We sell hot nachos with dip from cinema and snack-bar counters, and the packs go cold before they are sold. We need an upright heated holding cabinet that stands on the floor behind the counter and keeps filled packs warm.

1. Hold packs on three levels, each at least 350 mm wide and 450 mm deep, with 150 mm of headroom and 8 kg of packs a level. The levels must be movable in steps of 60 mm or less.
2. Hold any chosen temperature from 65 to 80 °C. From a 20 °C room, reach 65 °C within 30 minutes. A technician sets the temperature; counter staff must not be able to change it.
3. Run from an earthed CEE 7/7 socket, 230 V 50 Hz, up to 1.5 m away, and draw no more than 750 W.
4. Fit a space 600 mm wide, 800 mm deep and 1050 mm high, door shut and handle included, on floors up to 10 mm out of level.
5. Weigh no more than 50 kg empty, so that two people can carry it in.
6. Let staff see the stock with the door shut. The door must open with a pull of 50 N or less, swing at least 100 degrees and stop by itself.
7. When empty, stay upright with 100 N pressing down anywhere on the open door. A 100 N pull at the handle against the door's stop must do no damage.
8. Put an on/off switch and a mains light where standing staff see them.
9. Allow daily wiping with a damp cloth. Whatever carries the packs must come out without tools, and there must be no other daily upkeep.
10. Meet EN 60335-1 and EN 60335-2-49, including touch temperatures and the 12 mm test finger.
11. We expect 300 a year, at a middle price. The maker is a sheet-metal shop that builds catering equipment. Press tools and moulds for this product will not pay, and assembly is by hand.

## Design

**Stacking the height, and finding the heat**

I start with the packs. Three levels 200 mm apart, on shelves 20 mm deep, leave 180 mm clear between them. A chamber 416 wide, 545 deep and 678 mm high holds them. I put a 100 mm box below it for heaters and another above for lamps and wiring. With 22 mm under the body and 20 mm under the cover's top, the cabinet is 920 mm high.

The chamber's surface is 1.76 m². If hollow walls with still air lose 2.5 W/m²K, holding 80 °C in a 20 °C room takes 1.76 × 2.5 × 60 = 264 W. Warming up decides the heater size. About 21 kg of steel surrounds the air, so 21 × 0.46 kJ/kgK × 45 K = 435 kJ, and crumb tray, base panel, housing, liner and inner glass add (6 × 0.46 + 0.7 × 0.9 + 2.6 × 0.84) × 45 = 250 kJ. I choose two 250 W ceramic heaters and two 25 W lamps: 550 W, or 2.4 A, behind a 4 A fuse. Their ceramic, 0.4 kg at 380 °C, takes another 0.4 × 0.9 × 360 = 130 kJ. With a mean loss of 0.1 kW the warm-up takes 815 / (0.55 − 0.1) = 1,810 s, or 30 minutes. Heaters of 300 W would save 5 or 6 minutes, but make the floor under the tray hotter still.

A fan heater would even out the temperature, but it draws in salt and crumbs and then needs cleaning. I let warm air rise instead, through 10 mm holes in the floor and shelves. The floor stays whole in a 70 mm strip over each 60 mm heater, so nothing drops straight onto the ceramic.

Crumbs that passed the holes could still burn in the heater box. A closed tray, 380 × 490 mm with a 10 mm rim, therefore covers them all. It is screwed down on 15 mm spacers, and the air rises round it: the gap under its edge, 15 × 1,740 = 26,100 mm², is as large as the 324 holes, 25,400 mm².

Mineral wool in the walls would save power that I don't need to save, and fill the space that I want for wires. The side walls keep 54.4 mm of air between the sheets.

**A body without welded seams**

A welded inner box in 0.8 mm sheet would distort and need grinding. I fold five trays instead, two sides, rear, base and top, and rivet them together. Flat skins screw to rivet nuts in their folded edges. All the sheet is laser cut, except the floor and shelves, whose many holes suit a turret punch. The trays are 430 stainless because it is magnetic: the door's gasket can then cling to the body itself. The shelves, crumb tray, base panel, housing, hinge brackets and nut plates are 304.

With steel skins the cabinet would weigh about 54 kg. Sides and rear are therefore 1 mm aluminium: 1.5 m² × 3.6 kg/m² = 5.4 kg less. The cover stays steel, because people will put things on it.

Each shelf drops over four turned pegs. Fixed runners would also carry it, but pegs screw into columns of nuts 50 mm apart and leave little to wipe round. The packs on a full shelf put 80 / 4 = 20 N on each peg.

**The door, and a hand leaning on it**

A folded door pan would need closed corners and a separate holder for the gasket. I use aluminium extrusions, which bring the gasket groove and the screw bosses with them. Extrusion dies, for these and for the sponge round the glass, are the only form tools I accept. A 10 mm phenolic laminate face is routed to shape and slides into the stiles. Behind it sits bought double glazing in silicone sponge, and a 3 mm aluminium liner holds it in and ties the frame. The window is 686 mm high and 400 to 436 mm wide, and the lamps light the packs.

A magnetic gasket replaces latch and seal. It pulls 25 N a metre over 2.58 m, about 64 N at the door's middle. At the handle, on the free stile, that is 64 × 254 / 508 = 32 N.

The door weighs about 11 kg and turns on two hardened pins. With 100 N on its edge, the lower bracket carries 200 N at 33 mm from the wall. That is 6,600 N mm on a bend 50 wide and 4 mm thick, or 50 MPa. The wall behind is only 0.8 mm, so the screws go into 6 mm nut plates that spread the load.

For the stop, a lug on the hinge 20 mm from the pivot would see 100 × 508 / 20 = 2,540 N. A slotted stay above the door acts 66 mm from the pivot and sees 770 N. At its 2.3 mm joggle that gives 770 × 2.3 / 13.3 + 770 / 40 = 152 MPa, which 304 carries. The upper bracket runs from wall to wall to anchor the stay, and it also keeps fingers out of the cover's nose.

Tipping sets the feet, 386 mm apart across and 478 mm front to back. With the door straight out, which is its worst angle, the 37.5 kg body acts about 270 mm behind the front feet, the 10.8 kg door 325 mm in front of them, and the hand 584 mm in front. So (37.5 × 270 − 10.8 × 325) × 9.81 / 584 = 111 N.

Tipping also sets the handle's height, because a pull against the stop tips the cabinet sideways. On the top rail, 837 mm up, (37.5 × 193 − 10.8 × 149) × 9.81 / (0.94 × 837) = 70 N would do it. At mid-height, 461 mm up, it takes 127 N. The window leaves no room there, so the handle stands on the free stile. Its screws bear inside the stile, and the gasket hides the holes they go in by.

**Electrics away from crumbs and staff**

One folded housing on the base panel carries the heaters on a low platform. A taller channel beside them shields the thermostat and terminals. The dial faces left, behind the skin, so only a technician reaches it. The thermostat's bulb is clipped to the chamber's rear wall, behind the shelves. A welded thermostat contact would leave the heaters on, so a self-holding 150 °C cut-out lies in series.

The cord enters the rear corner of the left wall, over 200 mm from the heaters. The double-pole switch and the mains light sit on the cover's 45 degree bevel, facing a standing person. The light is wired ahead of the switch, so it shows whenever the cabinet is plugged in and its fuse is whole.

**Order of assembly**

Studs and foot nuts are welded first. The trays are riveted, the nuts set and the seams sealed. The lamps come already fitted to the top tray. The housing is fitted out and screwed to the base panel, which goes on from below, followed by the feet, the thermostat's bulb, the crumb tray and the pegs. The door is built flat and held on blocks in front of the body, while the lower hinge goes on from below and the upper one, with the stay, from above. Wiring, skins and cover close the cabinet.

**Check against the brief**

1. Levels: met. Shelves are 410 × 500 mm with 180 mm clear and 50 mm steps. With 8 kg, I work out about 28 MPa in a shelf's side; the sag of its 0.8 mm top is to be tested.
2. Temperature: the thermostat covers 30 to 90 °C. The warm-up, 1,810 s by calculation, misses the 30 minutes by 10 s, so stronger heaters or lighter sheet must be worked out before release. It and the evenness between shelves are to be tested. Staff cannot reach the dial. The price is that a technician removes the left skin's 11 screws and the cover's three on that side, and eases the cover up.
3. Supply: met, 550 W and a 2 m cord.
4. Space: met, 534 × 697 × 920 mm over the screw heads and the handle. The feet extend 16 mm with full thread.
5. Mass: met by calculation. The pieces add up to about 48 kg, to be weighed. The three shelves, 4 kg together, lift out for the carry.
6. Door: the view and the 110 degree swing are met. The 32 N pull is calculated and to be measured.
7. Leaning: met by calculation with the shelves in, about 111 N at the door's edge, which leaves little to spare and is to be tested. With the three shelves out for wiping it drops to (37.5 × 270 − 4 × 239 − 10.8 × 325) × 9.81 / 584 = 95 N, a miss, so the instructions must forbid leaning on the door then. To mend it, 1 kg of ballast at the foot of the rear wall, 530 mm behind the front feet, would give (5,659 + 530) × 9.81 / 584 = 104 N; it isn't in the model yet. The pull at the handle may reach about 127 N before the cabinet tips. At the stop, the stay's 152 MPa is under the yield of 304, about 210 MPa, but the rivet nut that takes its screw in the top rail's 2 mm wall is to be tested.
8. Switch and light: met, about 900 mm up on the bevel.
9. Cleaning: shelves lift out by hand and the crumb tray is wiped where it stands, so met for daily work. Crumbs that fall past its edge land on whole floor, and are wiped out when the cabinet is cold. Any that roll under it stay until a technician unscrews the tray. The holes begin 10 to 15 mm inside its edge, so a few crumbs can still drop into the heater box and burn there, and the base panel must come off to clear them. This stays open: the tray needs a perforated skirt down to the floor, with enough open area for the air, which is still to be drawn.
10. Standards: to be tested. So are the touch temperatures of skins, door and handle, which I haven't worked out. The floor's 10 mm holes stop the test finger. The cord is rated for 60 °C and I expect 40 to 50 °C in its corner. But EN 60335-2-49 asks for an oil-resistant polychloroprene sheath, so the H05RR-F must become H05RN-F. The cut-out's place may peak near 141 °C in normal warm-up, close to its 150 °C. The floor may reach 210 °C, and it must never be covered, or the cut-out will trip. The fixed tray, itself to be measured, keeps packs off it. Fingers can still reach the floor through the gap round the tray and be burnt, so the skirt must bar them too, and the floor outside it is to be measured. As the tray traps heat, the heaters are 250 W and not 300 W, and the cut-out's place must be measured with the tray in. If the peak falls within the cut-out's tolerance, it must sit further from the heaters.
11. Making: no press tools or moulds, only extrusion dies. The price is not costed, so a middle price isn't shown until the parts, dies and hours are added up for 300 a year.

**Hot floor**

The tray keeps crumbs and packs off the floor, but it also holds heat under itself. Until floor, tray and the cut-out's place have been measured through a full warm-up, I don't release the cabinet.

design.py (build123d, millimetres) builds the pieces and their assembly, and ends with product, the parts list, where each made piece names the folder of its shop programs. Its other words: bodies: what moves as one, the first standing still; joins: how the copies of a body hold; joints: a tree, each at 0 in the pose drawn; holds_by: the pair that keeps a setting, or hand, or load; stops: copies that meet at the end of a range; loops: pins that close a linkage; cables: drawn only; order: each copy with the way it comes from, and how far; show: about six seconds of the product at work; comes_out: pulls right out; along: threaded on before the wire is fixed; in_place: wound, tied or threaded where it sits; carries: the load of its use; yearly: how many are made in a year; spec: the ratings, loads, sizes and flows of such a product. Part 1 of 2:

FILE: design.py
"""Heated holding cabinet for nachos: hollow sheet-metal walls, two ceramic heaters under a perforated floor, three shelves, a glazed door."""
from math import cos, hypot, radians, sin, tan

from build123d import *


# Sheet work; cut edges are deburred by hand
SHEET, SKIN_T, RADIUS, RELIEF, LIP = 0.8, 1, 1, 0.5, 20  # the flat skins are aluminium, to save weight
INSET = SHEET + RADIUS + RELIEF
M4, M4_CLEAR, M4_WIDE, M6, M6_CLEAR, RIVET_HOLE = 4, 4.5, 5.5, 6, 6.6, 4.1  # wide holes take up the scatter of bends
NUT_HOLE, NUT_HEAD_D, NUT_HEAD, FLANGE_NUT_T = 6, 7, 0.5, 4.8  # M4 thin-head rivet nuts and flange nuts

# Body
WIDTH, DEPTH, HEIGHT = 530, 652, 920
WALL_D, WALL_H, BOTTOM = 590, 878, 22
SCREW_EDGE, SCREW_RISE, SCREW_RUN = 10, 250, 225
CHAMBER_W, CHAMBER_D, BOX_H, REAR_SCREW_X = 416, 545, 100, 240
RIVET_X, RIVET_PITCH, RIVET_Z, RIVET_BACK = 120, 150, 380, 15
BASE_W, BASE_T = 419, 2
FOOT_X, FOOT_Y = 193, 239  # far enough apart for a hand to lean on the open door
FOOT_PAD, FOOT_STEM, FOOT_HOLE, LOCK_NUT_T, WELD_NUT_T = 11, 40, 11, 5, 13
MID, FRONT, SKIN_X = BOTTOM + WALL_H / 2, -WALL_D / 2, WIDTH / 2 - SHEET
CENTRE = FRONT + CHAMBER_D / 2

# Cover
COVER_H, NOSE, BEVEL, SWITCH_X, INDICATOR_X = 56, 52, 32, -171, -116
SWITCH_CUT, INDICATOR_HOLE = (22, 30), 10  # the standard cut-out of a double-pole rocker
RETURN_W, RETURN_D = 410, 6  # turns the cut edge of the nose away from the hand

# Shelves
SHELF_W, SHELF_D, SHELF_H, SHELF_LIP, SHELF_DROP, NOTCH_W, NOTCH_LEAD = 410, 500, 20, 10, 14, 9, 3
VENT_D, VENT_PITCH, VENT_COLUMNS, SHELF_VENT_ROWS, FLOOR_VENT_ROWS = 10, 20, 18, 24, 6
PEG_Y, PEG_LOW, PEG_PITCH, PEG_ROWS, SHELF_ROWS = 200, 180, 50, 10, (0, 4, 8)
PEG_D, PEG_L, PEG_NECK, PEG_NECK_L, BREAK = 12, 12, 8, 9, 0.4  # the neck is longer than the shelf's side play
TRAY_W, TRAY_D, TRAY_H, TRAY_GAP, TRAY_SCREW_X = 380, 490, 10, 15, 178  # covers every hole in the floor

# Door
DOOR_W, DOOR_H, DOOR_T, GASKET = 526, 794, 33, 12
STILE_W, FACE_T = 30, 10
WINDOW_END, WINDOW_W, WINDOW_H = 400, 436, 686
WINDOW_R = 4  # the router leaves round corners
HANDLE_SPAN, HANDLE_OUT, HANDLE_H = 154, 52, 16
HANDLE_FOOT, HANDLE_BAR, HANDLE_SLANT, HANDLE_R = 24, 20, 30, 7
HANDLE_THREAD, HANDLE_CLEAR, HANDLE_TAP, HANDLE_DRILL, SCREW_ACCESS = 5, 5.5, 15, 18, 9.5
RAIL_W, PROFILE_WALL, TONGUE, TONGUE_T, PLAY, GROOVE_IN, GROOVE_BOSS = 40, 2, 5, 6, 0.6, 8, (5, 7)
GLASS_T, GLASS_ROOM, CHANNEL_LEG, SQUEEZE, GASKET_SQUEEZE = 18, 3, 10, 1.2, 2
LINER_T, LINER_IN, TAP_IN, TAP_BOSS, STILE_PITCH, RAIL_PITCH = 3, 15, 7, (11, 6), 180, 215
FACE_PITCH, FACE_DOWN, FACE_CLEAR, FACE_PILOT, FACE_DRILL = 150, 21, 4, 2.8, 8
FRAME_T, FACE_W, OPENING_H = DOOR_T - FACE_T, DOOR_W - 2 * STILE_W, DOOR_H - 2 * RAIL_W

# Hinges
BOLTS, BOLT_HOLE = ((-12, -19), (12, -15)), 9  # wide holes let the door be aligned; the pair at the lower right takes a door of the other hand
PIVOT_IN, PIVOT_OUT, DOOR_SWING = 9, 21, 110
BUSH_D, BUSH_L, BUSH_BORE, BUSH_GRIP, WASHER_T = 10, 15, 6, 0.1, 1.6
PIN_D, PIN_L, PIN_LEAD, PIN_FLATS, PIN_COLLAR_T, PIN_STUB = 5.8, 15, 0.7, 13, 4, 13
BRACKET_W, BRACKET_H, BRACKET_OUT, BRACKET_T, BRACKET_R, CORNER_R = 50, 30, 43, 4, 5, 4
PLATE_W, PLATE_L, PLATE_T, PLATE_X, PLATE_NOTCH, PLATE_SCREW = 48, 90, 6, 2.5, 12, (16, 45)
STAY_ANCHOR, STAY_SLIDER, STAY_OUT = 80, 380, 13.5  # its two screws, from the pivot and from the door's back
STAY_W, STAY_T, STAY_HOLE, STAY_JOGGLE, STAY_SPARE, STAY_ACCESS = 20, 2, 6.3, 12, 5, 11
SHOULDER_D, SHOULDER_L, STAY_THREAD, STAY_NUT_D, STAY_NUT_HEAD = 6, 2.5, 9, 9, 0.8

# Electrical parts; x and y from the middle of the chamber
HOUSING_W, HOUSING_L, HOUSING_FOOT, HOUSING_SCREW_Y, CHANNEL_W, CHANNEL_H, PLATFORM_H = 320, 400, 18, 110, 64, 75, 35
HEATER_X, HEATER_Y, HEATER_SLOT = 42, 90, (42, 15)  # the standard slot of a 245 x 60 ceramic trough
DIAL_Y, DIAL_Z, DIAL_ACCESS, SPINDLE_HOLE, THERMOSTAT_SCREWS = 155, 38, 63, 9, 28  # set at the factory, with the left skin off
PHIAL_X, PHIAL_Z, PHIAL_L, CAPILLARY_Y, CAPILLARY_HOLE = -130, 490, 80, 260, 10  # in the chamber's air, behind the shelves
INDEX_R, INDEX_HOLE = 23, 2  # the mark that the dial is read against
CUT_OUT_Y, CUT_OUT_Z, CUT_OUT_SCREWS = 35, 55, 24  # on the thermostat's wall, out of the heaters' sight, with its tabs along the channel
FUSE_X, FUSE_Z, FUSE_HOLE, FUSE_FLATS, FUSE_ACCESS = -235, 210, 12.5, 11.5, 18  # the fuse is changed from behind
CORD_Y, CORD_HOLE, CORD_FLATS, CORD_BLOCK_Z = 275, 15, 13.5, 145  # the cord ends in the cool rear corner of the left wall
LAMP_Y, LAMP_CUT, LAMP_SCREWS, LAMP_T, BULB_Z = 130, (70, 55), 74, 1.5, 19
BLOCK_Y, TOP_BLOCK, BLOCK_H, STUD_FLANGE = 70, (-120, -180), 14, 0.8
EARTH_YS, EARTH_ZS, TOP_EARTH = (225, -95, -55), (300, 380), (-150, 60)
GROMMET_HOLE, GROMMET_ACCESS, RISER_TOP, NOSE_GROMMET = 20, 30, 60, (-140, 82)

X, Y, Z = Vector(1, 0, 0), Vector(0, 1, 0), Vector(0, 0, 1)
BOTH = (-1, 1)
UP = (Align.CENTER, Align.CENTER, Align.MIN)


def site(x, y, z, out, along=None):
    """A place on a face, with its z pointing out of that face."""
    return Plane((x, y, z), x_dir=along, z_dir=out).location


def sunk(sites, depth):
    return [s * Pos(Z=-depth) for s in sites]


def around(turn, reach):
    """The place of a profile along one edge of the door."""
    return DOOR * Rot(Z=turn) * Pos(X=reach) * Rot(X=90)


def row(pitch, count):
    return [pitch * (k - (count - 1) / 2) for k in range(count)]


# Where the pieces lie
SIDE = {s: site(s * CHAMBER_W / 2, 0, MID, s * X, s * Y) for s in BOTH}
SKIN = {s: site(s * (SKIN_X - SKIN_T), 0, MID, s * X, Y) for s in BOTH}
REAR, REAR_SKIN = site(0, FRONT + CHAMBER_D, MID, Y, -X), site(0, NUT_HEAD - FRONT, MID, Y, -X)
FLOOR, CEILING = site(0, CENTRE, BOTTOM + BOX_H, -Z, X), Pos(0, CENTRE, BOTTOM + WALL_H - BOX_H)
BASE, COVER = Pos(0, CENTRE, BOTTOM), site(0, FRONT - NOSE + DEPTH / 2, HEIGHT, -Z, X)
SHELVES = [site(0, CENTRE, PEG_LOW + k * PEG_PITCH + SHELF_DROP, -Z, X) for k in SHELF_ROWS]
TRAY = Pos(0, CENTRE, BOTTOM + BOX_H + NUT_HEAD + TRAY_GAP)
TRAY_NUTS = [Pos(0, CENTRE, BOTTOM + BOX_H) * p for p in GridLocations(2 * TRAY_SCREW_X, 2 * HEATER_Y, 2, 2)]
FEET = [BASE * p for p in GridLocations(2 * FOOT_X, 2 * FOOT_Y, 2, 2)]
DOOR = site(0, FRONT - GASKET, MID, -Y, X)
FACE = DOOR * Pos(Z=FRAME_T)
STILES, RAILS = [around(a, FACE_W / 2) for a in (180, 0)], [around(a, OPENING_H / 2) for a in (-90, 90)]
HANDLE = DOOR * Pos(DOOR_W / 2 - PIVOT_IN, 0, DOOR_T) * Rot(Z=90) * Rot(X=90)  # low enough that a 100 N pull against the stop can't tip the cabinet
PIVOT_X, PIVOT_Y = PIVOT_IN - DOOR_W / 2, FRONT - GASKET - PIVOT_OUT
HINGE_X, HINGE_Z = (BRACKET_W - DOOR_W) / 2, DOOR_H / 2 + WASHER_T + PIN_COLLAR_T
LOWER_BRACKET, UPPER_BRACKET = site(HINGE_X, FRONT, MID - HINGE_Z, -Y, X), Pos(0, FRONT, MID + HINGE_Z)
PLATES = [site(s * HINGE_X, FRONT + SHEET + PLATE_T / 2, MID + a * HINGE_Z, s * a * Y, s * X) for s, a in ((1, -1), (1, 1), (-1, 1))]
PINS = [site(PIVOT_X, PIVOT_Y, MID + s * HINGE_Z, -s * Z) for s in BOTH]
STAY_NUT = Pos(PIVOT_X + STAY_SLIDER, FRONT - GASKET - STAY_OUT, MID + DOOR_H / 2)
STAY_SEATS = [site(PIVOT_X + STAY_ANCHOR, FRONT - GASKET - STAY_OUT, MID + HINGE_Z, -Z), STAY_NUT * Pos(Z=STAY_NUT_HEAD)]
STAY = STAY_SEATS[1] * Pos(X=STAY_ANCHOR - STAY_SLIDER)
SEAMS = [site(s * CHAMBER_W / 2, FRONT, MID + a * (WALL_H - BOX_H) / 2, s * Z, s * X) for s in BOTH for a in BOTH]
SWITCH, INDICATOR = (site(x, FRONT - NOSE + BEVEL / 2, HEIGHT - BEVEL / 2, Z - Y, X) for x in (SWITCH_X, INDICATOR_X))
CHANNEL_X = (CHANNEL_W - HOUSING_W) / 2
UNDER_CHANNEL = BASE * site(CHANNEL_X, 0, CHANNEL_H - SHEET, -Z, X)
HEATERS = [BASE * Pos(HEATER_X, s * HEATER_Y, PLATFORM_H) for s in BOTH]
CUT_OUT = BASE * site(SHEET - HOUSING_W / 2, CUT_OUT_Y, CUT_OUT_Z, X, -Z)
FUSE, CORD = site(FUSE_X, -FRONT, FUSE_Z, Y, X), BASE * Pos(FUSE_X, CORD_Y)
DIAL, DIAL_OPENING = (BASE * site(-w / 2, DIAL_Y, DIAL_Z, -X, Z) for w in (HOUSING_W, CHAMBER_W))
PHIAL = site(PHIAL_X, FRONT + CHAMBER_D - NUT_HEAD, PHIAL_Z, -Y, Z)
CAPILLARY = site(-CHAMBER_W / 2, CENTRE + CAPILLARY_Y, PHIAL_Z, X)
LAMPS = [CEILING * Pos(0, s * LAMP_Y, SHEET) for s in BOTH]
BLOCKS = [site(FUSE_X, -FRONT - SHEET, CORD_BLOCK_Z, -Y, X), Pos(Y=BLOCK_Y) * UNDER_CHANNEL, CEILING * Pos(*TOP_BLOCK, SHEET)]
EARTHS = [BASE * Pos(FUSE_X, EARTH_YS[0], SHEET), BASE * Pos(CHANNEL_X, EARTH_YS[1]), Pos(Y=EARTH_YS[2]) * UNDER_CHANNEL,
          site(-CHAMBER_W / 2 - SHEET, TOP_EARTH[1], EARTH_ZS[0], -X, -Z), site(SKIN_T - SKIN_X, TOP_EARTH[1], EARTH_ZS[1], X, Z),
          site(*TOP_EARTH, HEIGHT - SHEET, -Z, -X), CEILING * Pos(*TOP_EARTH, SHEET)]
GROMMETS = [BASE * site(-w / 2, 0, DIAL_Z, -X) for w in (HOUSING_W, CHAMBER_W)] + [
    CEILING * site(-CHAMBER_W / 2, 0, RISER_TOP, -X), CEILING * site(NOSE_GROMMET[0], -CHAMBER_D / 2, NOSE_GROMMET[1], -Y)]
PLUG = site(-150, 400, 18, -X, Z)  # on the floor behind the cabinet

# Fasteners, each on the face that its head bears on
RISES, ENDS = [MID + z for z in row(SCREW_RISE, 4)], [MID + s * (WALL_H / 2 - SCREW_EDGE) for s in BOTH]
SKIN_SCREWS = {s: [site(s * SKIN_X, a * (WALL_D / 2 - SCREW_EDGE), z, s * X) for a in BOTH for z in RISES]
               + [site(s * SKIN_X, CENTRE + y, z, s * X) for z in ENDS for y in row(SCREW_RUN, 3)] for s in BOTH}
COVER_SCREWS = sunk(SKIN_SCREWS[-1][-3:] + SKIN_SCREWS[1][-3:], -SHEET)
REAR_NUTS = {s: [site(s * REAR_SCREW_X, -FRONT, z, Y) for z in RISES if s] + [site(s * SCREW_RUN, -FRONT, z, Y) for z in ENDS] for s in (-1, 0, 1)}
SKIN_NUTS, REAR_SCREWS = {s: sunk(SKIN_SCREWS[s], SKIN_T + NUT_HEAD) for s in BOTH}, sunk(sum(REAR_NUTS.values(), []), -SKIN_T - NUT_HEAD)
TRAY_SCREWS = sunk(TRAY_NUTS, -NUT_HEAD - TRAY_GAP - SHEET)
RIVETS = [*(site(s * (CHAMBER_W / 2 - SHEET), CENTRE + y, MID + a * RIVET_Z, -s * X) for s in BOTH for a in BOTH for y in row(RIVET_PITCH, 4)),
          *(site(s * (CHAMBER_W / 2 - SHEET), FRONT + CHAMBER_D + RIVET_BACK, z, -s * X) for s in BOTH for z in RISES),
          *(site(s * RIVET_X, FRONT + CHAMBER_D - SHEET, MID + a * RIVET_Z, -Y) for s in BOTH for a in BOTH)]
BASE_NUTS = [BASE * site(x, s * (CHAMBER_D - LIP) / 2, 0, -Z) for s in BOTH for x in row(2 * FOOT_X / 3, 4)]
HOUSING_SCREWS = [BASE * site(s * (HOUSING_W / 2 + SCREW_EDGE), a * HOUSING_SCREW_Y, -BASE_T, -Z) for s in BOTH for a in BOTH]
DIAL_SCREWS = [DIAL * Pos(X=x) for x in row(THERMOSTAT_SCREWS, 2)]
CUT_OUT_SEATS = [CUT_OUT * Pos(x, 0, SHEET) for x in row(CUT_OUT_SCREWS, 2)]
CLIP_NUT, CLIP_SEAT = (PHIAL * Pos(SCREW_EDGE, 0, z) for z in (-NUT_HEAD, 2 * SHEET))
LAMP_SEATS = [p * site(0, y, -SHEET, -Z) for p in LAMPS for y in row(LAMP_SCREWS, 2)]
FIXINGS = [(p, grip) for seats, grip in ((HOUSING_SCREWS, BASE_T + SHEET), (CUT_OUT_SEATS, 2 * SHEET), (LAMP_SEATS, SHEET + LAMP_T)) for p in seats]
HINGE_BOLTS = {s: [site(-s * (HINGE_X + x), FRONT, MID + a * (HINGE_Z - y), -Y) for a in BOTH for x, y in BOLTS] for s in BOTH}
HINGE_SCREWS = sunk(HINGE_BOLTS[-1] + HINGE_BOLTS[1][2:], -BRACKET_T)
PLATE_SCREWS = [site((p * Pos(PLATE_SCREW)).position.X, FRONT, (p * Pos(PLATE_SCREW)).position.Z, -Y) for p in PLATES]
PEG_HOLES = {s: [site(s * CHAMBER_W / 2, CENTRE + a * PEG_Y, PEG_LOW + k * PEG_PITCH, -s * X) for k in range(PEG_ROWS) for a in BOTH] for s in BOTH}
PEGS = sunk([PEG_HOLES[s][2 * k + a] for k in SHELF_ROWS for s in BOTH for a in (0, 1)], -NUT_HEAD)
SIDE_NAMES = {-1: "Inner side left-1", 1: "Inner side right-1"}
NUT_SETS = [*(group for s, name in SIDE_NAMES.items() for group in ((SKIN_NUTS[s], s * X, name), (PEG_HOLES[s], -s * X, name), (REAR_NUTS[s], Y, name))),
            (REAR_NUTS[0], Y, "Inner rear-1"), ([CLIP_NUT], -Y, "Inner rear-1"), (TRAY_NUTS, Z, "Inner base-1")]
STILE_TAPS, RAIL_TAPS = ([site(TAP_IN, 0, z, -Y) for z in run] for run in (row(STILE_PITCH, 5), row(RAIL_PITCH, 3)))
LINER_SCREWS = sunk([p * s for p in STILES for s in STILE_TAPS] + [p * s for p in RAILS for s in RAIL_TAPS], -LINER_T)
FACE_SEATS = [site(RAIL_W - FACE_DOWN, FRAME_T - PROFILE_WALL, z, -Y) for z in row(FACE_PITCH, 3)]
FACE_SCREWS = [p * s for p in RAILS for s in FACE_SEATS]
HANDLE_FEET = [site(x, 0, 0, -Y) for x in row(HANDLE_SPAN, 2)]
HANDLE_SEAT = PIVOT_OUT - BUSH_D / 2 - PROFILE_WALL  # from the stile's back to the thick part that the screws bear on
HANDLE_SCREWS = sunk([HANDLE * p for p in HANDLE_FEET], HANDLE_SEAT - DOOR_T)
BUSH_SEATS = [site(STILE_W - PIVOT_IN, PIVOT_OUT, s * DOOR_H / 2, s * Z) for s in BOTH]


# Features of sheet work
def flange(edge, width, corners, angle=90, t=SHEET, r=RADIUS):
    """A bend and its leg. Edge: x along the outside corner, y away from the wall, z inward. Corners: the leg's far outline."""
    setback = (r + t) * tan(radians(angle / 2))
    with BuildPart() as part:
        with BuildSketch(Plane(edge * Pos(0, -setback, t / 2) * Rot(X=90))) as root:
            Rectangle(width, t)
        extrude(amount=RELIEF)
        revolve(root.sketch, Axis((0, -setback, r + t), X).located(edge), angle)
        with BuildSketch(Plane(edge * Rot(X=angle))):
            Polygon((-width / 2, setback), (width / 2, setback), *corners, align=None)
        extrude(amount=t)
    return part.part


def leg(width, length, mitre=0):
    return [(width / 2 - mitre, length), (mitre - width / 2, length)]


def tray(w, d, height, end_lip=0, side_lip=0):
    """A pan with four walls. Where all have lips, the ends have shorter bends, so that the punch passes between the lips of the sides, and ears close the corners."""
    with BuildPart() as part:
        Box(w - 2 * INSET, d - 2 * INSET, SHEET, align=UP)
        for turn, span, reach, lip in ((0, w - 2 * side_lip, d, end_lip), (90, d, w, side_lip)):
            for edge in (Rot(Z=turn + a) * Pos(Y=reach / 2) for a in (0, 180)):
                width, top = span - 2 * INSET, height - INSET * (lip > 0)
                ear = [(width / 2, INSET), (w / 2 - INSET, INSET), (w / 2 - INSET, top)]
                add(flange(edge, width, ear + [(-x, y) for x, y in ear[::-1]] if side_lip and not turn else leg(width, top)))
                if lip:
                    add(flange(edge * Rot(X=90) * Pos(Y=height), width, leg(width, lip)))
    return part.part


def holes(sites, d, place=Pos(), deep=4):
    """Holes at those sites, in the piece that lies at that place."""
    with Locations([place.inverse() * s for s in sites]):
        Cylinder(d / 2, 2 * deep, mode=Mode.SUBTRACT)


def keyed_hole(seat, d, flats, place):
    """A hole with two flats, in which a snap-in part can't turn."""
    with BuildPart(mode=Mode.PRIVATE) as plug:
        with Locations(place.inverse() * seat):
            Cylinder(d / 2, 4 * SHEET)
            Box(d + 1, flats, 4 * SHEET, mode=Mode.INTERSECT)
    add(plug.part, mode=Mode.SUBTRACT)


def vents(rows, bands=(0,)):
    holes([Pos(Y=y) * p for y in bands for p in GridLocations(VENT_PITCH, VENT_PITCH, VENT_COLUMNS, rows)], VENT_D)


# Body
def make_inner_side(side):
    # Ferritic, so that the gasket clings to its front
    place = SIDE[side]
    with BuildPart() as part:
        add(tray(WALL_D, WALL_H, SKIN_X - SKIN_T - NUT_HEAD - CHAMBER_W / 2, LIP, LIP))
        holes(SKIN_NUTS[side] + REAR_NUTS[side] + PEG_HOLES[side], NUT_HOLE, place)
        holes(RIVETS, RIVET_HOLE, place)
        holes(HINGE_BOLTS[side], BOLT_HOLE, place)
        holes(PLATE_SCREWS, M4_WIDE, place)
        if side < 0:
            holes(GROMMETS[1:3], GROMMET_ACCESS, place)
            holes([DIAL_OPENING], DIAL_ACCESS, place)
            holes([CAPILLARY], CAPILLARY_HOLE, place)
            keyed_hole(FUSE, FUSE_HOLE, FUSE_FLATS, place)
            keyed_hole(CORD, CORD_HOLE, CORD_FLATS, place)
    return part.part


def make_inner_rear():
    # Riveted between the sides
    with BuildPart() as part:
        add(tray(CHAMBER_W, WALL_H, WALL_D - CHAMBER_D, LIP))
        holes([*REAR_NUTS[0], CLIP_NUT], NUT_HOLE, REAR)
        holes(RIVETS, RIVET_HOLE, REAR)
    return part.part

def make_inner_base():
    # The chamber's floor: whole over each heater, and pierced between and beside them for the warm air
    with BuildPart() as part:
        add(tray(CHAMBER_W, CHAMBER_D, BOX_H, LIP))
        with Locations([FLOOR.inverse() * s for s in BASE_NUTS]):
            CounterSinkHole(NUT_HOLE / 2, NUT_HEAD_D / 2, 2 * SHEET, 90)
        holes(RIVETS, RIVET_HOLE, FLOOR)
        holes(GROMMETS[1:2], GROMMET_HOLE, FLOOR)
        holes([DIAL_OPENING], DIAL_ACCESS, FLOOR)
        holes(TRAY_NUTS, NUT_HOLE, FLOOR)
        vents(FLOOR_VENT_ROWS, row(2 * HEATER_Y, 3))
    return part.part


def make_inner_top():
    # The chamber's ceiling, with both lamps
    with BuildPart() as part:
        add(tray(CHAMBER_W, CHAMBER_D, BOX_H))
        holes(RIVETS, RIVET_HOLE, CEILING)
        holes(GROMMETS[2:], GROMMET_HOLE, CEILING)
        holes(LAMP_SEATS, M4_CLEAR, CEILING)
        with BuildSketch():
            with GridLocations(0, 2 * LAMP_Y, 1, 2):
                RectangleRounded(*LAMP_CUT, 3)
        extrude(amount=SHEET, mode=Mode.SUBTRACT)
    return part.part


def make_panel(w, h, screws, place, openings=()):
    with BuildPart() as part:
        with BuildSketch():
            RectangleRounded(w, h, 1)
        extrude(amount=SKIN_T)
        holes(screws, M4_WIDE, place)
        for opening, d in openings:
            holes([opening], d, place)
    return part.part


def make_outer_side():
    return make_panel(WALL_D, WALL_H, SKIN_SCREWS[1], SKIN[1])


def make_outer_rear():
    return make_panel(2 * (SKIN_X - SKIN_T), WALL_H, REAR_SCREWS, REAR_SKIN, [(FUSE, FUSE_ACCESS)])

def make_top_cover():
    """Lies on its top, nose toward +y. The tabs of bevel and front close the nose's ends, and meet the skirt at the body's corner."""
    ease, slant, front_h = (SHEET + RADIUS) * tan(radians(22.5)) + RELIEF, hypot(BEVEL, BEVEL), COVER_H - BEVEL
    width, rear, crease = WIDTH - 2 * INSET, -DEPTH / 2, DEPTH / 2 - BEVEL
    length, middle, tab = crease - ease - rear - INSET, (crease - ease + rear + INSET) / 2, COVER_H - INSET
    apex = Vector(0, DEPTH / 2 - NOSE, COVER_H)
    bevel = Pos(Y=crease) * Rot(X=45)
    front = bevel * Pos(Y=slant) * Rot(X=45)
    with BuildPart() as part:
        with Locations((0, middle)):
            Box(width, length, SHEET, align=UP)
        add(flange(Pos(Y=rear) * Rot(Z=180), width, leg(width, COVER_H, tab + RELIEF)))
        add(flange(Pos(Y=crease), width, leg(width, slant - ease), 45))
        add(flange(bevel * Pos(Y=slant), width, leg(width, front_h), 45))
        with Locations(front * Pos(Y=front_h)):
            Box(RETURN_W + 4 * RADIUS, 2 * INSET, 4 * SHEET, mode=Mode.SUBTRACT)
        add(flange(front * Pos(Y=front_h), RETURN_W, leg(RETURN_W, RETURN_D)))
        with BuildPart():
            skirt = Pos(-WIDTH / 2, middle) * Rot(Z=90)
            add(flange(skirt, length, [(apex.Y - middle - RELIEF, COVER_H), (-length / 2, COVER_H)]))
            add(flange(skirt * Rot(X=90) * Pos(rear - middle, COVER_H - tab / 2) * Rot(Z=90), tab, [(tab / 2, tab), (tab / 2 - 1, tab)]))
            edge = bevel * Pos(-WIDTH / 2, slant / 2) * Rot(Z=90)
            tip = (edge.inverse() * Pos(apex)).position
            add(flange(edge, slant - 2 * ease, [(tip.X + RELIEF, tip.Z - 2), (tip.X - RELIEF, tip.Z - 2)]))
            span = front_h - ease
            add(flange(front * Pos(-WIDTH / 2, front_h - span / 2) * Rot(Z=90), span, [(span / 2, NOSE - 3), (span / 2 - 1, NOSE - 3)]))
            mirror(about=Plane.YZ)
        holes(COVER_SCREWS, M4_WIDE, COVER)
        holes([INDICATOR], INDICATOR_HOLE, COVER)
        with Locations(COVER.inverse() * SWITCH):
            Box(*SWITCH_CUT, 4 * SHEET, mode=Mode.SUBTRACT)
    return part.part


def make_base_panel():
    # Carries the electrical housing; the inner base stands on its edges, close to the feet
    with BuildPart() as part:
        with BuildSketch():
            RectangleRounded(BASE_W, CHAMBER_D, 3)
        extrude(amount=-BASE_T)
        holes(BASE_NUTS, M4_WIDE, BASE)
        holes(HOUSING_SCREWS, M4_CLEAR, BASE)
        holes(FEET, FOOT_HOLE, BASE)
    return part.part


def make_electrical_housing():
    # A platform for the heaters, and a taller channel that shields thermostat and terminals
    half, t = (HOUSING_W - SHEET) / 2, SHEET / 2
    step, toe = CHANNEL_W - HOUSING_W / 2 - t, HOUSING_W / 2 + HOUSING_FOOT
    with BuildPart() as part:
        with BuildSketch(Plane.XZ):
            with BuildLine():
                FilletPolyline((-toe, t), (-half, t), (-half, CHANNEL_H - t), (step, CHANNEL_H - t), (step, PLATFORM_H - t),
                               (half, PLATFORM_H - t), (half, t), (toe, t), radius=RADIUS + t)
            trace(line_width=SHEET)
        extrude(amount=HOUSING_L / 2, both=True)
        holes(HOUSING_SCREWS, M4_WIDE, BASE)
        holes(DIAL_SCREWS + CUT_OUT_SEATS, M4_CLEAR, BASE)
        holes([DIAL], SPINDLE_HOLE, BASE)
        holes([DIAL * Pos(X=INDEX_R)], INDEX_HOLE, BASE)
        holes(GROMMETS[:1], GROMMET_HOLE, BASE)
        with Locations([BASE.inverse() * p for p in HEATERS]):
            Box(*HEATER_SLOT, 4 * SHEET, mode=Mode.SUBTRACT)
    return part.part


def make_shelf():
    # Four flared notches drop over the pegs; lips at front and rear turn the cut edges away from the fingers
    with BuildPart() as part:
        add(tray(SHELF_W, SHELF_D, SHELF_H, SHELF_LIP))
        with BuildSketch(Plane.YZ):
            with Locations([(s * PEG_Y, SHELF_H) for s in BOTH]):
                SlotOverall(2 * (SHELF_H - SHELF_DROP) + PEG_NECK, NOTCH_W, rotation=90)
                RegularPolygon(NOTCH_W / 2 + NOTCH_LEAD, 4)
        extrude(amount=SHELF_W, both=True, mode=Mode.SUBTRACT)
        vents(SHELF_VENT_ROWS)
    return part.part


def make_crumb_tray():
    # Closed: it keeps crumbs and packs off the hot floor, and the warm air rises round it
    with BuildPart() as part:
        add(tray(TRAY_W, TRAY_D, TRAY_H))
        holes(TRAY_SCREWS, M4_CLEAR, TRAY)
    return part.part


def turned(*points):
    """A round piece about z, from its half outline (radius, z)."""
    with BuildPart() as part:
        with BuildSketch(Plane.XZ):
            Polygon(*points, align=None)
        revolve(axis=Axis.Z)
    return part.part


def make_peg():
    """The shelf's notch lies anywhere on the long neck; the cone leads it in."""
    bore, neck, head = M4_CLEAR / 2, PEG_NECK / 2, PEG_D / 2
    return turned((bore, 0), (neck - BREAK, 0), (neck, BREAK), (neck, PEG_NECK_L), (head, PEG_NECK_L + head - neck),
                  (head, PEG_L - BREAK), (head - BREAK, PEG_L), (bore, PEG_L))


# Hinges
def bracket_holes(upper):
    """For the screws and the pivot pin, in the bracket's own frame."""
    place, screws = (UPPER_BRACKET, HINGE_SCREWS[2:]) if upper else (LOWER_BRACKET, HINGE_SCREWS[:2])
    return [place.inverse() * s for s in (*screws, PINS[upper])]


def make_lower_hinge_bracket():
    """Its leg tapers toward the pin, out of sight under the door."""
    half = BRACKET_W / 2
    with BuildPart() as part:
        with Locations((0, -BRACKET_H)):
            Box(BRACKET_W, BRACKET_H - BRACKET_T - BRACKET_R, BRACKET_T, align=(Align.CENTER, Align.MIN, Align.MIN))
        add(flange(Pos(), BRACKET_W, [(half, half), (2 * PIVOT_IN - half, BRACKET_OUT), (-half, BRACKET_OUT)], t=BRACKET_T, r=BRACKET_R))
        fillet(part.edges().filter_by(Axis.Z).group_by(Axis.Y)[0] + part.edges().filter_by(Axis.Y).group_by(Axis.Z)[-1], CORNER_R)
        holes(bracket_holes(False), M6_CLEAR, deep=BRACKET_T + 1)
    return part.part


def make_upper_hinge_bracket():
    # Runs from wall to wall: it anchors the stay, and keeps fingers from the terminals in the cover's nose
    with BuildPart() as part:
        with Locations((0, -BRACKET_OUT)):
            Box(DOOR_W, BRACKET_OUT - BRACKET_T - BRACKET_R - RELIEF, BRACKET_T, align=(Align.CENTER, Align.MIN, Align.MIN))
        for s in BOTH:
            add(flange(Pos(X=s * HINGE_X), BRACKET_W, leg(BRACKET_W, BRACKET_H), t=BRACKET_T, r=BRACKET_R))
        fillet(part.edges().filter_by(Axis.Z).group_by(Axis.Y)[0] + part.edges().filter_by(Axis.Y).group_by(Axis.Z)[-1], CORNER_R)
        holes(bracket_holes(True), M6_CLEAR, deep=BRACKET_T + 1)
        holes(STAY_SEATS[:1], M4, UPPER_BRACKET, deep=BRACKET_T + 1)
        holes(STAY_SEATS[1:], STAY_ACCESS, UPPER_BRACKET, deep=3 * BRACKET_T)
    return part.part


def make_door_stay():
    # Turns under the upper bracket; the door's screw runs in its slot, whose end stops the door
    swing, back = radians(DOOR_SWING), PIVOT_OUT - STAY_OUT
    reach = hypot(STAY_SLIDER * cos(swing) + back * sin(swing) - STAY_ANCHOR, back * cos(swing) - STAY_SLIDER * sin(swing) - back)
    start, end = STAY_SLIDER - STAY_ANCHOR - STAY_SPARE, reach - (STAY_HOLE - SHOULDER_D) / 2
    low, high = STAY_T / 2, STAY_T / 2 + PIN_COLLAR_T + WASHER_T - SHOULDER_L - STAY_NUT_HEAD
    with BuildPart() as part:
        with BuildSketch(Plane.XZ):
            with BuildLine():
                FilletPolyline((-STAY_W / 2, high), (STAY_W, high), (STAY_W + STAY_JOGGLE, low), (end + STAY_W / 2, low), radius=1.5 * STAY_T)
            trace(line_width=STAY_T)
        extrude(amount=STAY_W / 2, both=True)
        fillet(part.edges().filter_by(Axis.Z), 2 * CORNER_R)
        with BuildSketch():
            Circle(STAY_HOLE / 2)
            with Locations(((start + end) / 2, 0)):
                SlotCenterToCenter(end - start, STAY_HOLE)
        extrude(amount=high + STAY_T, mode=Mode.SUBTRACT)
    return part.part


def make_nut_plate():
    """Spreads the hinge's load along the thin wall; the notch clears a rivet nut, and a small screw keeps it in place when the bracket is off."""
    with BuildPart() as part:
        with BuildSketch():
            with Locations((PLATE_X, PLATE_L / 2 - BRACKET_H)):
                RectangleRounded(PLATE_W, PLATE_L, CORNER_R)
            with Locations((PLATE_X - PLATE_W / 2, RISES[0] - MID + HINGE_Z)):
                Circle(PLATE_NOTCH, mode=Mode.SUBTRACT)
            with Locations(*BOLTS):
                Circle(M6 / 2, mode=Mode.SUBTRACT)
            with Locations(PLATE_SCREW):
                Circle(M4 / 2, mode=Mode.SUBTRACT)
        extrude(amount=PLATE_T / 2, both=True)
    return part.part


def make_pivot_pin():
    """A spanner holds the hexagon while the nut is tightened."""
    r, s, tip = PIN_D / 2, M6 / 2, PIN_COLLAR_T + PIN_L
    with BuildPart() as part:
        with BuildSketch():
            RegularPolygon(PIN_FLATS / 2, 6, major_radius=False)
        extrude(amount=PIN_COLLAR_T)
        add(turned((0, -PIN_STUB), (s - PIN_LEAD, -PIN_STUB), (s, PIN_LEAD - PIN_STUB), (s, 0), (r, PIN_COLLAR_T), (r, tip - PIN_LEAD), (r - PIN_LEAD, tip), (0, tip)))
    return part.part


def make_pivot_bush():
    """Knurled outside, and shut in between the floor of its seat and the washer."""
    r = (BUSH_D + BUSH_GRIP) / 2
    return turned((BUSH_BORE / 2, 0), (r, 0), (r, BUSH_L - 1), (r - BREAK, BUSH_L), (BUSH_BORE / 2, BUSH_L))


# Door: profiles are drawn with x from their inner edge outward and y from the back forward
def dart_groove(width):
    """Takes the gasket's dart."""
    with BuildSketch() as sketch:
        with Locations((width - GROOVE_IN, 0)):
            Rectangle(3, 3)
        with Locations((width - GROOVE_IN, 3.25)):
            RectangleRounded(5.5, 3.5, 0.5)
    return sketch.sketch


def back_wall(width):
    """The inside of a profile's back: a boss for the liner's screws, and one round the dart's groove."""
    wall, (edge, top), web, step = PROFILE_WALL, TAP_BOSS, width - GROOVE_IN - GROOVE_BOSS[0], GROOVE_BOSS[1]
    return [(wall, top), (edge, top), (edge, wall), (web, wall), (web, step), (width - wall, step)]


def stile_section():
    w, wall, groove, boss = STILE_W, PROFILE_WALL, TONGUE + PLAY, BUSH_D / 2 + PROFILE_WALL
    x, y, roof = w - PIVOT_IN - boss, PIVOT_OUT - boss, DOOR_T - wall - 1
    with BuildSketch() as sketch:
        Rectangle(w, DOOR_T, align=Align.MIN)  # flat in front, for the handle's feet
        fillet(sketch.vertices().group_by(Axis.X)[-1], 2)
        with Locations((0, FRAME_T + (TONGUE_T - PLAY) / 2)):
            Rectangle(2 * groove, TONGUE_T + PLAY, mode=Mode.SUBTRACT)
        add(dart_groove(w), mode=Mode.SUBTRACT)
        with BuildSketch(mode=Mode.SUBTRACT) as hollow:
            Polygon(*back_wall(w), (w - wall, y), (x, y), (x, roof), (groove + wall, roof),
                    (groove + wall, FRAME_T - PLAY - wall), (wall, FRAME_T - PLAY - wall), align=None)
            fillet(hollow.vertices(), 1)
        with Locations((w - PIVOT_IN, PIVOT_OUT)):
            Circle(BUSH_D / 2 - 1, mode=Mode.SUBTRACT)
    return sketch.sketch


def make_door_stile(free):
    """The handle's screws bear inside the free stile, and are driven through holes in its back, which the gasket then covers."""
    with BuildPart() as part:
        extrude(stile_section(), DOOR_H / 2, both=True)
        holes(BUSH_SEATS, BUSH_D, deep=BUSH_L)
        holes(STILE_TAPS, M4, deep=TAP_BOSS[1] + 1)
        if free:
            seats = [STILES[1].inverse() * s for s in HANDLE_SCREWS]
            holes(seats, HANDLE_CLEAR, deep=DOOR_T)
            holes(sunk(seats, -HANDLE_SEAT), SCREW_ACCESS, deep=HANDLE_SEAT - 1)
    return part.part


def rail_section():
    w, wall = RAIL_W, PROFILE_WALL
    with BuildSketch() as sketch:
        RectangleRounded(w, FRAME_T, 0.5, align=Align.MIN)
        add(dart_groove(w), mode=Mode.SUBTRACT)
        with BuildSketch(mode=Mode.SUBTRACT) as hollow:
            Polygon(*back_wall(w), (w - wall, FRAME_T - wall), (wall, FRAME_T - wall), align=None)
            fillet(hollow.vertices(), 1)
    return sketch.sketch


def rail_holes(top):
    """The face's screws bear inside the rail, and are driven through holes in its back."""
    return [(sunk(FACE_SEATS, PROFILE_WALL - FRAME_T), SCREW_ACCESS), (FACE_SEATS, FACE_CLEAR),
            *[([RAILS[1].inverse() * STAY_NUT], NUT_HOLE)] * top]


def make_door_rail(top):
    with BuildPart() as part:
        extrude(rail_section(), FACE_W / 2, both=True)
        holes(RAIL_TAPS, M4, deep=TAP_BOSS[1] + 1)
        for sites, d in rail_holes(top):
            holes(sites, d)
    return part.part


def window():
    with BuildSketch() as sketch:
        with BuildLine():
            for s in BOTH:
                ThreePointArc((s * WINDOW_END / 2, -WINDOW_H / 2), (s * WINDOW_W / 2, 0), (s * WINDOW_END / 2, WINDOW_H / 2))
                Line((-WINDOW_END / 2, s * WINDOW_H / 2), (WINDOW_END / 2, s * WINDOW_H / 2))
        make_face()
        fillet(sketch.vertices(), WINDOW_R)
    return sketch.sketch


def make_door_face():
    # A tongue along each side lies in the groove of a stile
    with BuildPart() as part:
        Box(FACE_W, DOOR_H, FACE_T, align=UP)
        Box(FACE_W + 2 * TONGUE, DOOR_H, TONGUE_T, align=UP)
        extrude(window(), FACE_T, dir=Z, mode=Mode.SUBTRACT)
        holes(sunk(FACE_SCREWS, PROFILE_WALL), FACE_PILOT, FACE, deep=FACE_DRILL)
    return part.part

def make_door_liner():
    # Ties stiles and rails together, and holds the glass in
    with BuildPart() as part:
        with BuildSketch():
            RectangleRounded(DOOR_W - 2 * LINER_IN, DOOR_H - 2 * LINER_IN, 2)
            add(window(), mode=Mode.SUBTRACT)
        extrude(amount=LINER_T, dir=-Z)
        holes(LINER_SCREWS, M4_WIDE, DOOR)
    return part.part


def channel_section():
    """Sponge, drawn free: the liner's screws squeeze its legs by a third."""
    with BuildSketch() as sketch:
        with Locations((-CHANNEL_LEG / 2, FRAME_T / 2)):
            Rectangle(CHANNEL_LEG, FRAME_T + 2 * SQUEEZE)
            with Locations((-GLASS_ROOM, 0)):
                Rectangle(CHANNEL_LEG, GLASS_T, mode=Mode.SUBTRACT)
    return sketch.sketch


def make_glazing_channel(length):
    with BuildPart() as part:
        extrude(channel_section(), length / 2, both=True)
        for s in BOTH:
            split(bisect_by=Plane((0, 0, s * length / 2), z_dir=X - s * Z))
    return part.part


def handle_outline():
    out, side, inside = HANDLE_OUT, (HANDLE_SPAN + HANDLE_FOOT) / 2, (HANDLE_SPAN - HANDLE_FOOT) / 2
    grip, slant = out - HANDLE_BAR, HANDLE_SLANT - HANDLE_BAR / 2
    with BuildSketch() as sketch:
        with BuildLine():
            for x, y, cut, r in ((side, out, HANDLE_SLANT, 20), (inside, grip, slant, 10)):
                FilletPolyline((-x, 0), (-x, y - cut), (cut - x, y), (x - cut, y), (x, y - cut), (x, 0), radius=r)
            for s in BOTH:
                Line((s * inside, 0), (s * side, 0))
        make_face()
    return sketch.sketch


def make_handle():
    with BuildPart() as part:
        extrude(handle_outline(), HANDLE_H / 2, both=True)
        fillet([e for e in part.edges().filter_by(Plane.XY) if e.center().Y > 0], HANDLE_R)
        holes(HANDLE_FEET, HANDLE_THREAD, deep=HANDLE_TAP)
        holes(HANDLE_FEET, HANDLE_THREAD - 0.8, deep=HANDLE_DRILL)
    return part.part


# Bought parts, to catalogue sizes
def make_screw(d, length, head_d, head_h, crown, key):
    with BuildPart() as part:
        add(turned((0, -length), (0.4 * d, -length), (d / 2, d / 8 - length), (d / 2, 0), (head_d / 2, 0), (head_d / 2, head_h - crown),
                   (head_d / 2 - crown / 3, head_h - crown / 2), (head_d / 2 - 1.1 * crown, head_h), (0, head_h)))
        with BuildSketch(Plane.XY.offset(head_h)):
            RegularPolygon(key / 2, 6, major_radius=False)
        extrude(amount=-0.6 * head_h, mode=Mode.SUBTRACT)
    return part.part


def make_nut(d, flats, height):
    with BuildPart() as part:
        with BuildSketch():
            RegularPolygon(flats / 2, 6, major_radius=False)
            Circle(d / 2, mode=Mode.SUBTRACT)
        extrude(amount=height)
    return part.part


def make_flange_nut(d, flats, height):
    with BuildPart() as part:
        add(make_nut(d, flats, height))
        add(turned((d / 2, 0), (1.25 * d, 0), (1.25 * d, d / 4), (d / 2, d / 3)))
    return part.part


def make_shoulder_screw():
    top = SHOULDER_L + 1.3
    with BuildPart() as part:
        add(turned((0, -STAY_THREAD), (M4 / 2, -STAY_THREAD), (M4 / 2, 0), (SHOULDER_D / 2, 0), (SHOULDER_D / 2, SHOULDER_L), (5, SHOULDER_L), (5, top), (0, top)))
        with BuildSketch(Plane.XY.offset(top)):
            RegularPolygon(1.25, 6, major_radius=False)
        extrude(amount=-2, mode=Mode.SUBTRACT)
    return part.part


def make_rivet_nut(flush, head_d=NUT_HEAD_D, head_h=NUT_HEAD, grip=SHEET):
    """As set, with its bulge behind the sheet. The closed end keeps the chamber tight and the screw's tip from the wires."""
    r, rim, neck = NUT_HOLE / 2, head_d / 2, -grip - 1.7
    head = [(2.3, 0), (rim, 0), (r, -head_h)] if flush else [(2.3, head_h), (rim, head_h), (rim, 0), (r, 0)]
    return turned(*head, (r, -grip), (4, -grip), (4, neck + 0.5), (r, neck), (r, -12.5), (0, -12.5), (0, -11), (2, -11), (2, neck), (2.3, neck))


def make_grommet(hole, bore):
    r, lip = hole / 2, 0.6 * hole
    return turned((bore / 2, 2.5), (r + 2, 2.5), (r + 2, 0), (r, 0), (r, -SHEET), (lip, -SHEET), (r, -SHEET - 2.5), (bore / 2, -SHEET - 2.5))

def make_seam_seal():
    """Fills the corner between a tray's front and the fold of the wall, where the gasket crosses it."""
    r = SHEET + RADIUS
    with BuildPart() as part:
        with BuildSketch():
            Polygon((-INSET, 0), (r, 0), (r, r), (0, r), (0, INSET), (-INSET, INSET), align=None)
            with Locations((r, r)):
                Circle(r, mode=Mode.SUBTRACT)
        extrude(amount=BOX_H / 2 - INSET, both=True)
    return part.part


def make_floor_seal():
    """Fills the groove between the floor's folds and the three walls."""
    with BuildPart() as part:
        Box(CHAMBER_W, CHAMBER_D, INSET, align=UP)
        with Locations((0, INSET)):
            Box(CHAMBER_W - 2 * INSET, CHAMBER_D, INSET, align=UP, mode=Mode.SUBTRACT)
        add(tray(CHAMBER_W, CHAMBER_D, BOX_H), mode=Mode.SUBTRACT)
    return part.part


def make_stud(length):
    return turned((0, 0), (4.5, 0), (4.5, STUD_FLANGE), (2, STUD_FLANGE), (2, length), (0, length))


def make_rivet():
    grip = 2 * SHEET
    return turned((0, 2.4), (2.2, 1.7), (3.5, 0), (2, 0), (2, -grip), (3.5, -grip), (2.2, -grip - 1.7), (0, -grip - 2.4))


def make_foot():
    with BuildPart() as part:
        with BuildSketch():
            RegularPolygon(15, 6, major_radius=False)
        extrude(amount=FOOT_PAD)
        Cylinder(5, FOOT_PAD + FOOT_STEM, align=UP)
    return part.part


def make_gasket():
    """Foot, bellows and magnet strip all round, drawn free: the shut door squeezes it by a seventh. The darts end short of the corners."""
    w, h, free = DOOR_W - 2 * GROOVE_IN, DOOR_H - 2 * GROOVE_IN, GASKET + GASKET_SQUEEZE
    with BuildPart() as part:
        for start, end, band in ((0, 2, 12), (2, free - 4, 7), (free - 4, free, 11)):
            with BuildSketch(Plane.XY.offset(-start)):
                Rectangle(w + band, h + band)
                Rectangle(w - band, h - band, mode=Mode.SUBTRACT)
            extrude(amount=start - end)
        for turn, reach, length in ((0, w, h), (90, h, FACE_W - 2), (180, w, h), (270, h, FACE_W - 2)):
            with BuildSketch(Plane(Rot(Z=turn) * Pos(X=reach / 2) * Rot(X=90))):
                Polygon((-1.4, 0), (1.4, 0), (1.4, 1.5), (2.1, 1.5), (0.6, 4.5), (-0.6, 4.5), (-2.1, 1.5), (-1.4, 1.5), align=None)
            extrude(amount=length / 2, both=True)
    return part.part


def blocks(*boxes):
    """A unit of boxes (length, width, z from, z to, and the x and y of their middle)."""
    with BuildPart() as part:
        for length, width, low, high, x, y in boxes:
            with Locations((x, y, low)):
                Box(length, width, high - low, align=UP)
    return part.part


def make_switch():
    w, h = SWITCH_CUT
    with BuildPart() as part:
        add(blocks((30, 40, 0, 3, 0, 0)))
        chamfer(part.edges().group_by(Axis.Z)[-1], 1)
        add(blocks((w - 0.2, h - 0.2, -18, 0, 0, 0), (10, h + 1, -3, -SHEET, 0, 0), *[(6.3, 0.8, -27, -18, a * 5.5, b * 6) for a in BOTH for b in BOTH]))
        add(blocks((19.4, 28, -6, 4, 0, 0)), mode=Mode.SUBTRACT)
    return part.part


def make_rocker():
    with BuildPart() as part:
        with BuildSketch(Plane.YZ):
            Polygon((-11.5, 0), (0, -3), (11.5, 0), (11.5, 6.5), (0, 4), (-11.5, 3), align=None)
        extrude(amount=9.5, both=True)
    return part.part


def make_splash_cover():
    with BuildPart() as part:
        add(blocks((23, 31, 3, 7.6, 0, 0)))
        fillet(part.edges().group_by(Axis.Z)[-1], 1)
        add(blocks((21.4, 29.4, 3, 6.8, 0, 0)), mode=Mode.SUBTRACT)
    return part.part


def make_indicator():
    with BuildPart() as part:
        add(turned((0, 4), (3, 3.5), (5, 2), (6.5, 1.5), (6.5, 0), (4.9, 0), (4.9, -SHEET), (5.4, -SHEET), (4.9, -4), (4.9, -20), (0, -20)))
        add(blocks(*[(0.8, 2.8, -26, -20, s * 2.5, 0) for s in BOTH]))
    return part.part


def make_heater():
    with BuildPart() as part:
        with BuildSketch(Plane.YZ):
            with BuildLine():
                Polyline((-30, 18), (-30, 12), (-12, 4), (12, 4), (30, 12), (30, 18))
                ThreePointArc((30, 18), (0, 12), (-30, 18))
            make_face()
        extrude(amount=122.5, both=True)
        add(blocks((50, 22, 0, 4, 0, 0), (41, 14, -SHEET, 0, 0, 0), (41, 10, -SHEET - 0.5, 0, 0, 0), (41, 14, -14, -SHEET - 0.5, 0, 0)))
    return part.part


def make_heater_clip():
    """A fork in the grooves of the heater's boss; its crests press on the housing."""
    return blocks((5, 24, -0.5, 0.2, 23.5, 0), *[box for y in (-8.5, 8.5) for box in ((52, 7, -0.5, 0, 0, y), (3, 7, 0, 0.2, -24.5, y))])


def make_thermostat():
    with BuildPart() as part:
        add(blocks((44, 38, -32 - SHEET, -SHEET, 0, 0), *[(6.3, 0.8, -41, -32, s * 10, 0) for s in BOTH]))
        holes(DIAL_SCREWS, M4, DIAL, deep=10)
        holes([Pos()], 6.2, deep=10)
    return part.part


def make_spindle():
    with BuildPart() as part:
        add(turned((0, -9.8), (3, -9.8), (3, 16), (0, 16)))
        add(blocks((2, 6, 4, 16, 2.6, 0)), mode=Mode.SUBTRACT)  # the 6 x 4.6 flat of thermostat knobs
    return part.part


def make_dial():
    with BuildPart() as part:
        add(turned((0, 4), (20, 4), (20, 7), (13, 9), (12, 22), (0, 22)))
        add(make_spindle(), mode=Mode.SUBTRACT)
        with PolarLocations(17.5, 7, -135, 315):
            add(blocks((6, 0.8, 6.5, 10, 0, 0)), mode=Mode.SUBTRACT)  # a tick every 10 C
    return part.part


def make_phial():
    return site(0, -PHIAL_L / 2, 3 + SHEET, Y) * turned((0, 0), (3, 0), (3, PHIAL_L - 5), (1, PHIAL_L), (0, PHIAL_L))


def make_phial_clip():
    with BuildPart() as part:
        with BuildSketch(Plane.XZ):
            Rectangle(15, 2 * SHEET, align=Align.MIN)
            with Locations((0, 3 + SHEET)):
                Circle(3 + SHEET)
                Circle(3, mode=Mode.SUBTRACT)
        extrude(amount=5, both=True)
        holes([CLIP_SEAT], M4_CLEAR, PHIAL)
    return part.part


def make_cut_out():
    with BuildPart() as part:
        Cylinder(8, 12, align=UP)
        add(blocks((32, 12, 0, SHEET, 0, 0), (6.3, 34, 10, 10.8, 0, 0)))
        holes(CUT_OUT_SEATS, M4_CLEAR, CUT_OUT)
    return part.part


def make_fuse_holder():
    r = FUSE_HOLE / 2 - 0.1
    with BuildPart() as part:
        add(turned((5, 4), (7.5, 4), (7.5, 0), (r, 0), (r, -SHEET), (r + 0.5, -SHEET), (r, -5), (r, -26), (0, -26), (0, -22), (2.7, -22), (2.7, -2), (5, -2)))
        add(blocks(*[(FUSE_HOLE, 2, -26, 0, 0, s * (FUSE_FLATS / 2 + 0.9)) for s in BOTH]), mode=Mode.SUBTRACT)
        add(blocks((4.8, 0.8, -34, -26, 0, 0), (0.8, 4.8, -30, -20, -r, 0)))
    return part.part


def make_fuse_cap():
    with BuildPart() as part:
        add(turned((0, -2), (5, -2), (5, 6), (0, 6)))
        add(blocks((10, 1.2, 4.5, 6, 0, 0)), mode=Mode.SUBTRACT)
    return part.part


def make_terminal_block():
    with BuildPart() as part:
        add(blocks((32, 22, 0, BLOCK_H, 0, 0)))
        holes([Pos()], M4_CLEAR, deep=BLOCK_H)
        holes([Pos()], 10, deep=2)
        holes([site(a * 10, b * 11, BLOCK_H / 2, Y) for a in BOTH for b in BOTH], 4)
    return part.part


def make_earth_tag():
    with BuildPart() as part:
        add(turned((2.15, 0), (4.5, 0), (4.5, SHEET), (2.15, SHEET)))
        add(blocks((4, 10, 0, SHEET, 0, 8), (4, 6, 0, 3.5, 0, 13)))
    return part.part


def make_lamp():
    """Steel reflector on a flange, with a ceramic E14 holder at its left end."""
    w, d = LAMP_CUT
    with BuildPart() as part:
        add(blocks((w + 2, d + 2, 0, 36, 0, 0)))
        fillet(part.edges().filter_by(Axis.Y).group_by(Axis.Z)[-1].sort_by(Axis.X)[-1], 20)
        offset(amount=-LAMP_T, openings=part.faces().sort_by(Axis.Z)[0])
        add(blocks((30, 30, 4, 34, -w / 2 - 15, 0), (6.3, 0.8, LAMP_T, 12, -20, d / 2 + 6), *[(w, 15, 0, LAMP_T, 0, s * (d + 15) / 2) for s in BOTH],
                   *[(9, 0.8, 16, 22, -w / 2 - 34, s * 8) for s in BOTH]))
        holes([site(-w / 2, 0, BULB_Z, X)], 14, deep=18)
        holes(LAMP_SEATS[:2], M4_CLEAR, LAMPS[0])
    return part.part


def make_lamp_glass():
    with BuildPart() as part:
        with BuildSketch(Plane.XY.offset(3)):
            RectangleRounded(LAMP_CUT[0] - 1, LAMP_CUT[1] - 1, 4)
        extrude(amount=-8)
        chamfer(part.edges().group_by(Axis.Z)[0], 2)
    return part.part


def make_cord_bush():
    """Grips the cord and leads it off level, under the cabinet."""
    r = CORD_HOLE / 2
    with BuildPart() as part:
        add(turned((0, -12), (10, -12), (10, 0), (r - 0.1, 0), (r - 0.1, SHEET), (r + 0.5, SHEET), (r - 1, 9), (0, 9)))
        add(blocks(*[(CORD_HOLE, 2, 0, 9, 0, s * (CORD_FLATS / 2 + 0.9)) for s in BOTH]), mode=Mode.SUBTRACT)
        holes([Pos(Z=9)], 7, deep=15)
        holes([site(0, 10, -6, Y)], 7, deep=12)
    return part.part


def make_plug():
    """CEE 7/7: pins of 4.8 at 19."""
    with BuildPart() as part:
        add(turned((0, -50), (5, -50), (7, -32), (18, -18), (18, 0), (0, 0)))
        with GridLocations(0, 19, 1, 2):
            Cylinder(2.4, 19, align=UP)
    return part.part


if __name__ == "__main__":
    outer_side, shelf, peg = make_outer_side(), make_shelf(), make_peg()
    nut_plate, pin, bush = make_nut_plate(), make_pivot_pin(), make_pivot_bush()
    long_channel, short_channel = make_glazing_channel(OPENING_H), make_glazing_channel(FACE_W)
    dial_screw, fixing_screw, screw, peg_screw, tray_screw = (make_screw(M4, length, 7.6, 2.2, 1.9, 2.5) for length in (6, 8, 10, 20, 25))
    hinge_screw = make_screw(6, 12, 10.5, 3.3, 2.8, 4)
    handle_screw, face_screw, rivet = make_screw(5, 30, 8.5, 5, 0.4, 4), make_screw(3.5, 9.5, 6.6, 2.9, 1.2, 2), make_rivet()
    nut, pin_nut, lock_nut, weld_nut = make_flange_nut(M4, 7, FLANGE_NUT_T), make_nut(M6, 10, 7), make_nut(10, 16, LOCK_NUT_T), make_flange_nut(10, 16, WELD_NUT_T)
